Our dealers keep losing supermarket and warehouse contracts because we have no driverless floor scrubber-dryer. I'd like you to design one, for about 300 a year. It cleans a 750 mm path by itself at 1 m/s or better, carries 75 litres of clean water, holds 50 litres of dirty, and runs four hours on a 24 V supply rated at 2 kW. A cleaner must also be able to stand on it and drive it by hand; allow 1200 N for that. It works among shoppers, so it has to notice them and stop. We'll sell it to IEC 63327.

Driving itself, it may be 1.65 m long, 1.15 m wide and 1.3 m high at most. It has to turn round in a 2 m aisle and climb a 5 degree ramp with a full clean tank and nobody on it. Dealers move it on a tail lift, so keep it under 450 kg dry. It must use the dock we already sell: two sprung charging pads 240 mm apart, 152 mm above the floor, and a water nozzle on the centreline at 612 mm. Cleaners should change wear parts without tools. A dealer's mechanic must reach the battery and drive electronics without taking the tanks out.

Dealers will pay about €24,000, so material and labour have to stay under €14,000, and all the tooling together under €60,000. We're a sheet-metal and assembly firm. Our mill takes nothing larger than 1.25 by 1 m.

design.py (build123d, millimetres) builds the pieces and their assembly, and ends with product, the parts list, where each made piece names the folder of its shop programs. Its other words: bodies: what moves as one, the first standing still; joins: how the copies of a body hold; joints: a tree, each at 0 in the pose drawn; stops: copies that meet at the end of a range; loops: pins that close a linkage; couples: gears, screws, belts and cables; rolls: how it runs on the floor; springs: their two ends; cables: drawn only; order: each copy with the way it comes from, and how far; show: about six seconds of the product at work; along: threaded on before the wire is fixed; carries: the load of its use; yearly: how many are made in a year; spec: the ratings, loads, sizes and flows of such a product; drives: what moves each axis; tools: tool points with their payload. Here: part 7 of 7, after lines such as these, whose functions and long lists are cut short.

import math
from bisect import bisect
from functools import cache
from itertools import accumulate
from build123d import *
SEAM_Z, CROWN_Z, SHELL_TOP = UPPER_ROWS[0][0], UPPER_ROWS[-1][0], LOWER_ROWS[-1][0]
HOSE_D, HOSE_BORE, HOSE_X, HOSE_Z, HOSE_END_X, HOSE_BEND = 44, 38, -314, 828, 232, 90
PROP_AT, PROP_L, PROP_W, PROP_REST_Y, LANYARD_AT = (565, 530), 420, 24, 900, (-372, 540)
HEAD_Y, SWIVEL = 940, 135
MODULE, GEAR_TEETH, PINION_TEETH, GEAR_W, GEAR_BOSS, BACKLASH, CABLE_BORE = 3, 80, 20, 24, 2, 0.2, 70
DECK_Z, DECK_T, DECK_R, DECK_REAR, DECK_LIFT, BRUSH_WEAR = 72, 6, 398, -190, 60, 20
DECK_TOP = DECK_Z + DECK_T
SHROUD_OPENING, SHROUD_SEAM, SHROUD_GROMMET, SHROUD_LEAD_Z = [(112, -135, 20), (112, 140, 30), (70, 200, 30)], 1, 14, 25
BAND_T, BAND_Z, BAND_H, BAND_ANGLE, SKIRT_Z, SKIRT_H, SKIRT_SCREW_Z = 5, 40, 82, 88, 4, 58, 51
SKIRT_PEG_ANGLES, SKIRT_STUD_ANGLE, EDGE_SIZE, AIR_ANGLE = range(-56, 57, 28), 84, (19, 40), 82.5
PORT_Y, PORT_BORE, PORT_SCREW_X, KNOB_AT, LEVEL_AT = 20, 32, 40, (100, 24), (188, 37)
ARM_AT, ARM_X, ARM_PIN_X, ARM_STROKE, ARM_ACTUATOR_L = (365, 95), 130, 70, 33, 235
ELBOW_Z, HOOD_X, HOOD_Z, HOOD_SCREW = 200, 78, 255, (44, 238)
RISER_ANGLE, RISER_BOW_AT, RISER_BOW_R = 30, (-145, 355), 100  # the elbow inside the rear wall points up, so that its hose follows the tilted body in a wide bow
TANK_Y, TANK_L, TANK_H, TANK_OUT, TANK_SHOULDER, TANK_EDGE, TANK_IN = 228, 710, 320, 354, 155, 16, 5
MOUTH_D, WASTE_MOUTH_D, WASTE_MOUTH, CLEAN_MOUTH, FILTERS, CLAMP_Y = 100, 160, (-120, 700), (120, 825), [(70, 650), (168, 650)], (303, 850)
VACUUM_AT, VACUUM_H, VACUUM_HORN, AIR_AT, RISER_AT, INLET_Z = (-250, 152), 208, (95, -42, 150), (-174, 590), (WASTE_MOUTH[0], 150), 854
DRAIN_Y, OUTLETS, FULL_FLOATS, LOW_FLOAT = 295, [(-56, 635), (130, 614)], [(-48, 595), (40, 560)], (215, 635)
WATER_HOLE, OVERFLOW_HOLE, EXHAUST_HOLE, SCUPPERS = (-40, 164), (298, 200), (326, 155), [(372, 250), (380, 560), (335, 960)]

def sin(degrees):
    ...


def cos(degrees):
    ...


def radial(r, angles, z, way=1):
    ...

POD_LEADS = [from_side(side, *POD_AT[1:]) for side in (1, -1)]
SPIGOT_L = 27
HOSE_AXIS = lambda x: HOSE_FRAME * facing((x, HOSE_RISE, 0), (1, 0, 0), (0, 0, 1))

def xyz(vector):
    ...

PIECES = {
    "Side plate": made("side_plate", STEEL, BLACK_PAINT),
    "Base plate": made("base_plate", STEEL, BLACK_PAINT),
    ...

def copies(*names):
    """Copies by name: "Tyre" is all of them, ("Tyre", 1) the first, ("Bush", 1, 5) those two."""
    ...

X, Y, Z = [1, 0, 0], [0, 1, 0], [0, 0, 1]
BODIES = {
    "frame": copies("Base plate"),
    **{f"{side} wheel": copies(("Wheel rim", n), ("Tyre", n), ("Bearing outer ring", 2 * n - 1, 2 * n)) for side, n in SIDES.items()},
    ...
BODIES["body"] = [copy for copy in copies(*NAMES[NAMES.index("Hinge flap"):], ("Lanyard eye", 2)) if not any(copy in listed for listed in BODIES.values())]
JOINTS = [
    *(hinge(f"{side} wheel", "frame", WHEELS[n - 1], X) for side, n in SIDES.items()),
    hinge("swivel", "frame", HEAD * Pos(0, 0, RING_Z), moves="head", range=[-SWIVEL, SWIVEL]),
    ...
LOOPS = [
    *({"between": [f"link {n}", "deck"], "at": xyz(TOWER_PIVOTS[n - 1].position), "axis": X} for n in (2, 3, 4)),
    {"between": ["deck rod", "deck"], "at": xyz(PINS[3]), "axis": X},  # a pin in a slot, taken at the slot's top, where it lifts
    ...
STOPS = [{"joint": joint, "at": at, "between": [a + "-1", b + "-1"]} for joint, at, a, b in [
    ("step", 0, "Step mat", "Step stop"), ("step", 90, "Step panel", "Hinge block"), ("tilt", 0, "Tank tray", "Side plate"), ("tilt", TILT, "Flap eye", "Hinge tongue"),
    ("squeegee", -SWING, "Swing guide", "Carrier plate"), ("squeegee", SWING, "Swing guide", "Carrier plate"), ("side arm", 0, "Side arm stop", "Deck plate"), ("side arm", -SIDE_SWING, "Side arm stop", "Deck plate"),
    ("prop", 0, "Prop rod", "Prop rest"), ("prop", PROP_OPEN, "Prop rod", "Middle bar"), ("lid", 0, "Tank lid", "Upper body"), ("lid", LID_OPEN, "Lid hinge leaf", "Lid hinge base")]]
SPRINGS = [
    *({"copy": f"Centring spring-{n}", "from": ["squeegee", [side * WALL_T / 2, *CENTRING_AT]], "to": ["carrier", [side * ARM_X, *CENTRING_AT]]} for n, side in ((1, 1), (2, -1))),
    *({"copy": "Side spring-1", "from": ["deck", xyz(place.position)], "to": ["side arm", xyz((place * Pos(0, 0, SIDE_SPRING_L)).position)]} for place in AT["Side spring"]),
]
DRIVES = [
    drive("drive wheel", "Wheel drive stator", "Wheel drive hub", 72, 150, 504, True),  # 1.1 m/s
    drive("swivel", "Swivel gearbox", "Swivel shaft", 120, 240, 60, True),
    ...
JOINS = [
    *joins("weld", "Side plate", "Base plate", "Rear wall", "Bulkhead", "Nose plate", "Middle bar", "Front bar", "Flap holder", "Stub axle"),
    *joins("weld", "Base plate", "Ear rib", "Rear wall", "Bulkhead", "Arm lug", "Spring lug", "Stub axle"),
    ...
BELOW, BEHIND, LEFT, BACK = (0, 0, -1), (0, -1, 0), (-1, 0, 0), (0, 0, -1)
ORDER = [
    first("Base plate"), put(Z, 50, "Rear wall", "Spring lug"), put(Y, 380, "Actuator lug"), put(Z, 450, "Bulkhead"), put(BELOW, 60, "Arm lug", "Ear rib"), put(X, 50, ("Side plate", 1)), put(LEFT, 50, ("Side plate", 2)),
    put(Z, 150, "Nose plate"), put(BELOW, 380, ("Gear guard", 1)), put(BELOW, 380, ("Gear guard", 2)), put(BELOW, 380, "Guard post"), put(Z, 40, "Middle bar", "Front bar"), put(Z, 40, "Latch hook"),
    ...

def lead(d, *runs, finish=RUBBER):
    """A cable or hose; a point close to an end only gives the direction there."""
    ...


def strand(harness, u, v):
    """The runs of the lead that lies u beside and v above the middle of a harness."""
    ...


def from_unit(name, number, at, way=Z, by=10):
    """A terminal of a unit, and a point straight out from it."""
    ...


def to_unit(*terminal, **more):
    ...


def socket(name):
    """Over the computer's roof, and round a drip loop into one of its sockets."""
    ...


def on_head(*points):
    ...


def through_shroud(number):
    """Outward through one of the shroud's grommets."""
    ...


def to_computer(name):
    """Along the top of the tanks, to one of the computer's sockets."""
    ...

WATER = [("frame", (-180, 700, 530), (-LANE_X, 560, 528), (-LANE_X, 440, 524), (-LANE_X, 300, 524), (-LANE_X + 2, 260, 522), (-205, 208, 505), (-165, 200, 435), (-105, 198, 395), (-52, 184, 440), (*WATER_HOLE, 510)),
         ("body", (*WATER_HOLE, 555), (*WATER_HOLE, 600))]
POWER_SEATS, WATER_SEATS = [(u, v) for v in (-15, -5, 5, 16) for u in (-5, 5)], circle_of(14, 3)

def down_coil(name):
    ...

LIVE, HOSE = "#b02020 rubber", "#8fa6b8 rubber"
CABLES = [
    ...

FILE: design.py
    *(lead(4, ("body", *from_unit("Camera", n, (0, 0, -22), BACK), (POD_LEADS[n - 1] * Pos(0, 0, -14)).position, (side * 320, 325, 895), (side * 235, 365, 962), (side * 60, 420, 945)), *to_computer(f"camera {n}")) for n, side in ((1, 1), (2, -1))),
    *(lead(4, ("body", *from_unit("Camera", n, (0, 0, -22), BACK), (5 * n - 17.5, 1180, 805), (-12 * n, 1125, 780), (-17 * n, 1108, 720), *socket(f"camera {n}"))) for n in (3, 4)),
    # wire rope, 520 long: it comes taut just before the body's hinges reach their stops
    lead(3, ("frame", *from_unit("Lanyard eye", 1, (0, -34, 3.2), BEHIND), (-292, 505, 495), (-305, 520, 380), (-335, 555, 340)),
         ("body", (-365, 595, 380), (LANYARD_AT[0], 608, 535), *to_unit("Lanyard eye", 2, (0, -34, 3.2), BEHIND)), finish="stainless steel"),
    # Air: wire-ribbed stretch hoses, which bend round their own diameter; each hose ends in a cuff or under a clip
    # The squeegee's is 130 long at work and 85 lifted. The riser bows out, and is longer than the tilted body needs. The exhaust goes down outside the side plate, to the floor ahead of the squeegee
    lead(HOSE_D, ("squeegee", *from_unit("Suction port", 1, (0, 0, 40))), ("frame", (0, PORT_Y + 2, ELBOW_Z - 42), (0, PORT_Y + 15, ELBOW_Z - 12), *to_unit("Wall spigot", 1, (0, 0, SPIGOT_L)))),
    lead(HOSE_D, ("frame", *from_unit("Riser elbow", 1, (50, 0, 48), X), (-100, 144, 244),
                  *((RISER_BOW_AT[0] - RISER_BOW_R * cos(a), 144, RISER_BOW_AT[1] + RISER_BOW_R * sin(a)) for a in range(-60, 31, 30)), (-175, 146, 470)),
         ("body", (-135, 148, 530), (*RISER_AT, SEAM_Z), (*RISER_AT, 620), (*RISER_AT, INLET_Z - 50))),
    lead(HOSE_D, ("body", *from_unit("Air elbow", 1, (50, 0, 32), X, 25), (-205, 400, 923), (-245, 290, 916), (-250, 212, 903), (-250, 164, 858), *to_unit("Vacuum motor", 1, (0, 0, VACUUM_H), by=20))),
    lead(HOSE_D, ("body", *from_unit("Vacuum motor", 1, VACUUM_HORN, X), (-100, 102, 727), (80, 100, 722), (225, 104, 712), (305, 135, 672), (*EXHAUST_HOLE, 605), (*EXHAUST_HOLE, 545)),
         ("frame", (312, 156, 400), (309, 158, 200), (309, 158, 130))),
    # Water: the coupling fills and drains the clean tank at its foot, and the overflow ends beside the exhaust
    lead(25, ("body", *from_unit("Filler port", 1, (0, 0, -40), BACK), *to_unit("Fill fitting", 1, (0, 0, 24))), finish=HOSE),
    lead(25, ("body", *from_unit("Overflow fitting", 1, (0, 0, 24)), (225, 150, 840), (268, 155, 770), (294, 194, 690), (*OVERFLOW_HOLE, 610), (*OVERFLOW_HOLE, 545)), ("frame", (300, 202, 400), (300, 202, 130)), finish=HOSE),
    # clean tank, feed pump, valve, manifold, nozzles
    lead(12, ("frame", *from_unit("Pump", 1, (48, 34, 42), X), (-118, 945, 500), (-120, 860, 530), (-150, 770, 538)), *strand(WATER, *WATER_SEATS[0]),
         ("body", (-20, 155, 645), (50, 140, 655), (115, 155, 625), *to_unit("Strainer", 1, (0, 0, 22))), finish=HOSE),
    lead(12, ("frame", *from_unit("Pump", 1, (48, 52, 42), X), (-95, 1025, 480), (-20, 1055, 465), (140, 1056, 465), (192, 1035, 468), *to_unit("Water valve", 1, (0, 36, 16), Y)), finish=HOSE),
    lead(12, ("frame", *from_unit("Water valve", 1, (0, -36, 16), BEHIND), (200, 862, 488), (190, 822, 545), (150, 795, 562), (105, 812, 560)), *down_coil("water"), ("head", *on_head((0, -20, 318))),
         ("deck", *on_head((-30, -118, 275), (-45, -122, 222), (-110, -114, 200), (-148, -70, 175)), *to_unit("Manifold", 1, (0, -20, 40), by=20)), finish=HOSE),
    *(lead(8, ("deck", *from_unit("Manifold", 1, at), *on_head(*points), *to_unit("Nozzle", n, (0, 0, 24))), finish=HOSE) for n, at, points in (
        (1, (-11, 2, 40), [(-170, 60, 155), (-185, 160, 150)]), (2, (0, 20, 40), [(-140, 70, 160), (-115, 230, 150)]), (3, (11, 2, 40), [(-120, 80, 150), (-95, 190, 135), (0, 196, 130), (110, 195, 135), (200, 180, 145)]))),
    # waste tank, return pump, 50 micron, 30 micron, clean tank
    lead(12, ("frame", *from_unit("Pump", 2, (48, 34, 42), X), (-120, 815, 500), (-135, 765, 518)), *strand(WATER, *WATER_SEATS[1]), ("body", *to_unit("Waste strainer", 1, (0, 0, 22))), finish=HOSE),
    lead(12, ("frame", *from_unit("Pump", 2, (48, 52, 42), X), (-104, 825, 500), (-120, 760, 520)), *strand(WATER, *WATER_SEATS[2]),
         ("body", (-35, 170, 700), (60, 170, 850), (140, 250, 925), (FILTERS[1][0], 450, 915), *to_unit("Coarse filter", 1, (0, -52, 14), BEHIND, 30)), finish=HOSE),
    lead(12, ("body", *from_unit("Coarse filter", 1, (0, 52, 14), Y), (150, 738, 911), (119, 750, 911), (88, 738, 911), *to_unit("Fine filter", 1, (0, 52, 14), Y)), finish=HOSE),
    lead(12, ("body", *from_unit("Fine filter", 1, (0, -52, 14), BEHIND, 5), (70, 565, 925), (70, 535, 965), (70, 500, 972), (70, 476, 950), *to_unit("Return fitting", 1, (0, 0, 24))), finish=HOSE),
    lead(6, ("deck", *from_unit("Bumper switch", 1, (0, 11, 40)), *on_head((220, 8, 135), (292, 34, 108)), *through_shroud(1), *on_head(radial(DECK_R + BAND_T, [AIR_ANGLE], DECK_TOP + SHROUD_LEAD_Z)[0].position)), finish=HOSE),
]


def brushes(turn):
    return {"disc 1": -turn, "disc 2": turn, "disc 3": turn, "side brush": turn / 3}


product = {
    "name": "Driverless floor scrubber-dryer, 750 mm path",
    "yearly": 300,
    "pieces": PIECES,
    "bodies": BODIES,
    "joins": JOINS,
    "joints": JOINTS,
    "loops": LOOPS,
    "stops": STOPS,
    "springs": SPRINGS,
    "couples": [{"follows": "pinion", "drive": "swivel", "ratio": -GEAR_TEETH / PINION_TEETH, "between": copies("Pinion", "Swivel gear")}],
    "drives": DRIVES,
    "rolls": {"along": Y, "wheels": [["right wheel", "Tyre-1"], ["left wheel", "Tyre-2"], ["drive wheel", "Drive tyre-1"]], "driven_by": "drive wheel"},
    "cables": CABLES,
    "order": ORDER,
    "carries": [{"on": ["Waste tank-1"], "newtons": 500}, {"on": ["Clean tank-1"], "newtons": 750}],  # 50 l and 75 l of water
    "tools": [{"on": "Tank tray-1", "at": [0, TANK_Y + TANK_L / 2, SEAM_Z], "payload_kg": 125}],
    # the width is that over the squeegee: the side brush's bristles reach beyond it
    "spec": {"size": [962, 1370, 1170], "grams": 400000, "volts": 24, "watts": 2000, "run_hours": 4,
             "loads": [{"on": "Brush hub-2", "newtons": 150, "way": Z}, {"joint": "step", "newtons": 1200}],  # a disc's share of the deck's weight, and a rider
             "flows": [{"of": "water", "bar": 0.03, "in": [HOSE_X, DRAIN_Y, SEAM_Z + 2], "out": xyz(HOSE_AXIS(HOSE_END_X - 30).position), "bore": 28}]},  # the waste tank's drain
    "show": [
        {"move": {"deck lift": DECK_LIFT, "squeegee lift": ARM_STROKE}, "seconds": 0.7},
        {"move": {"deck lift": 0, "squeegee lift": 0}, "seconds": 0.7},
        {"light": True, "seconds": 0.2},
        {"move": {"drive wheel": -360, **brushes(720)}, "seconds": 1.6, "steady": True},
        {"move": {"swivel": SWIVEL, "steering wheel": SWIVEL, **brushes(1260)}, "seconds": 1.2},
        {"move": {"swivel": -SWIVEL, "steering wheel": -SWIVEL, **brushes(2160)}, "seconds": 1.8},
        {"move": {"swivel": 0, "steering wheel": 0, **brushes(2700)}, "seconds": 1},
    ],
}
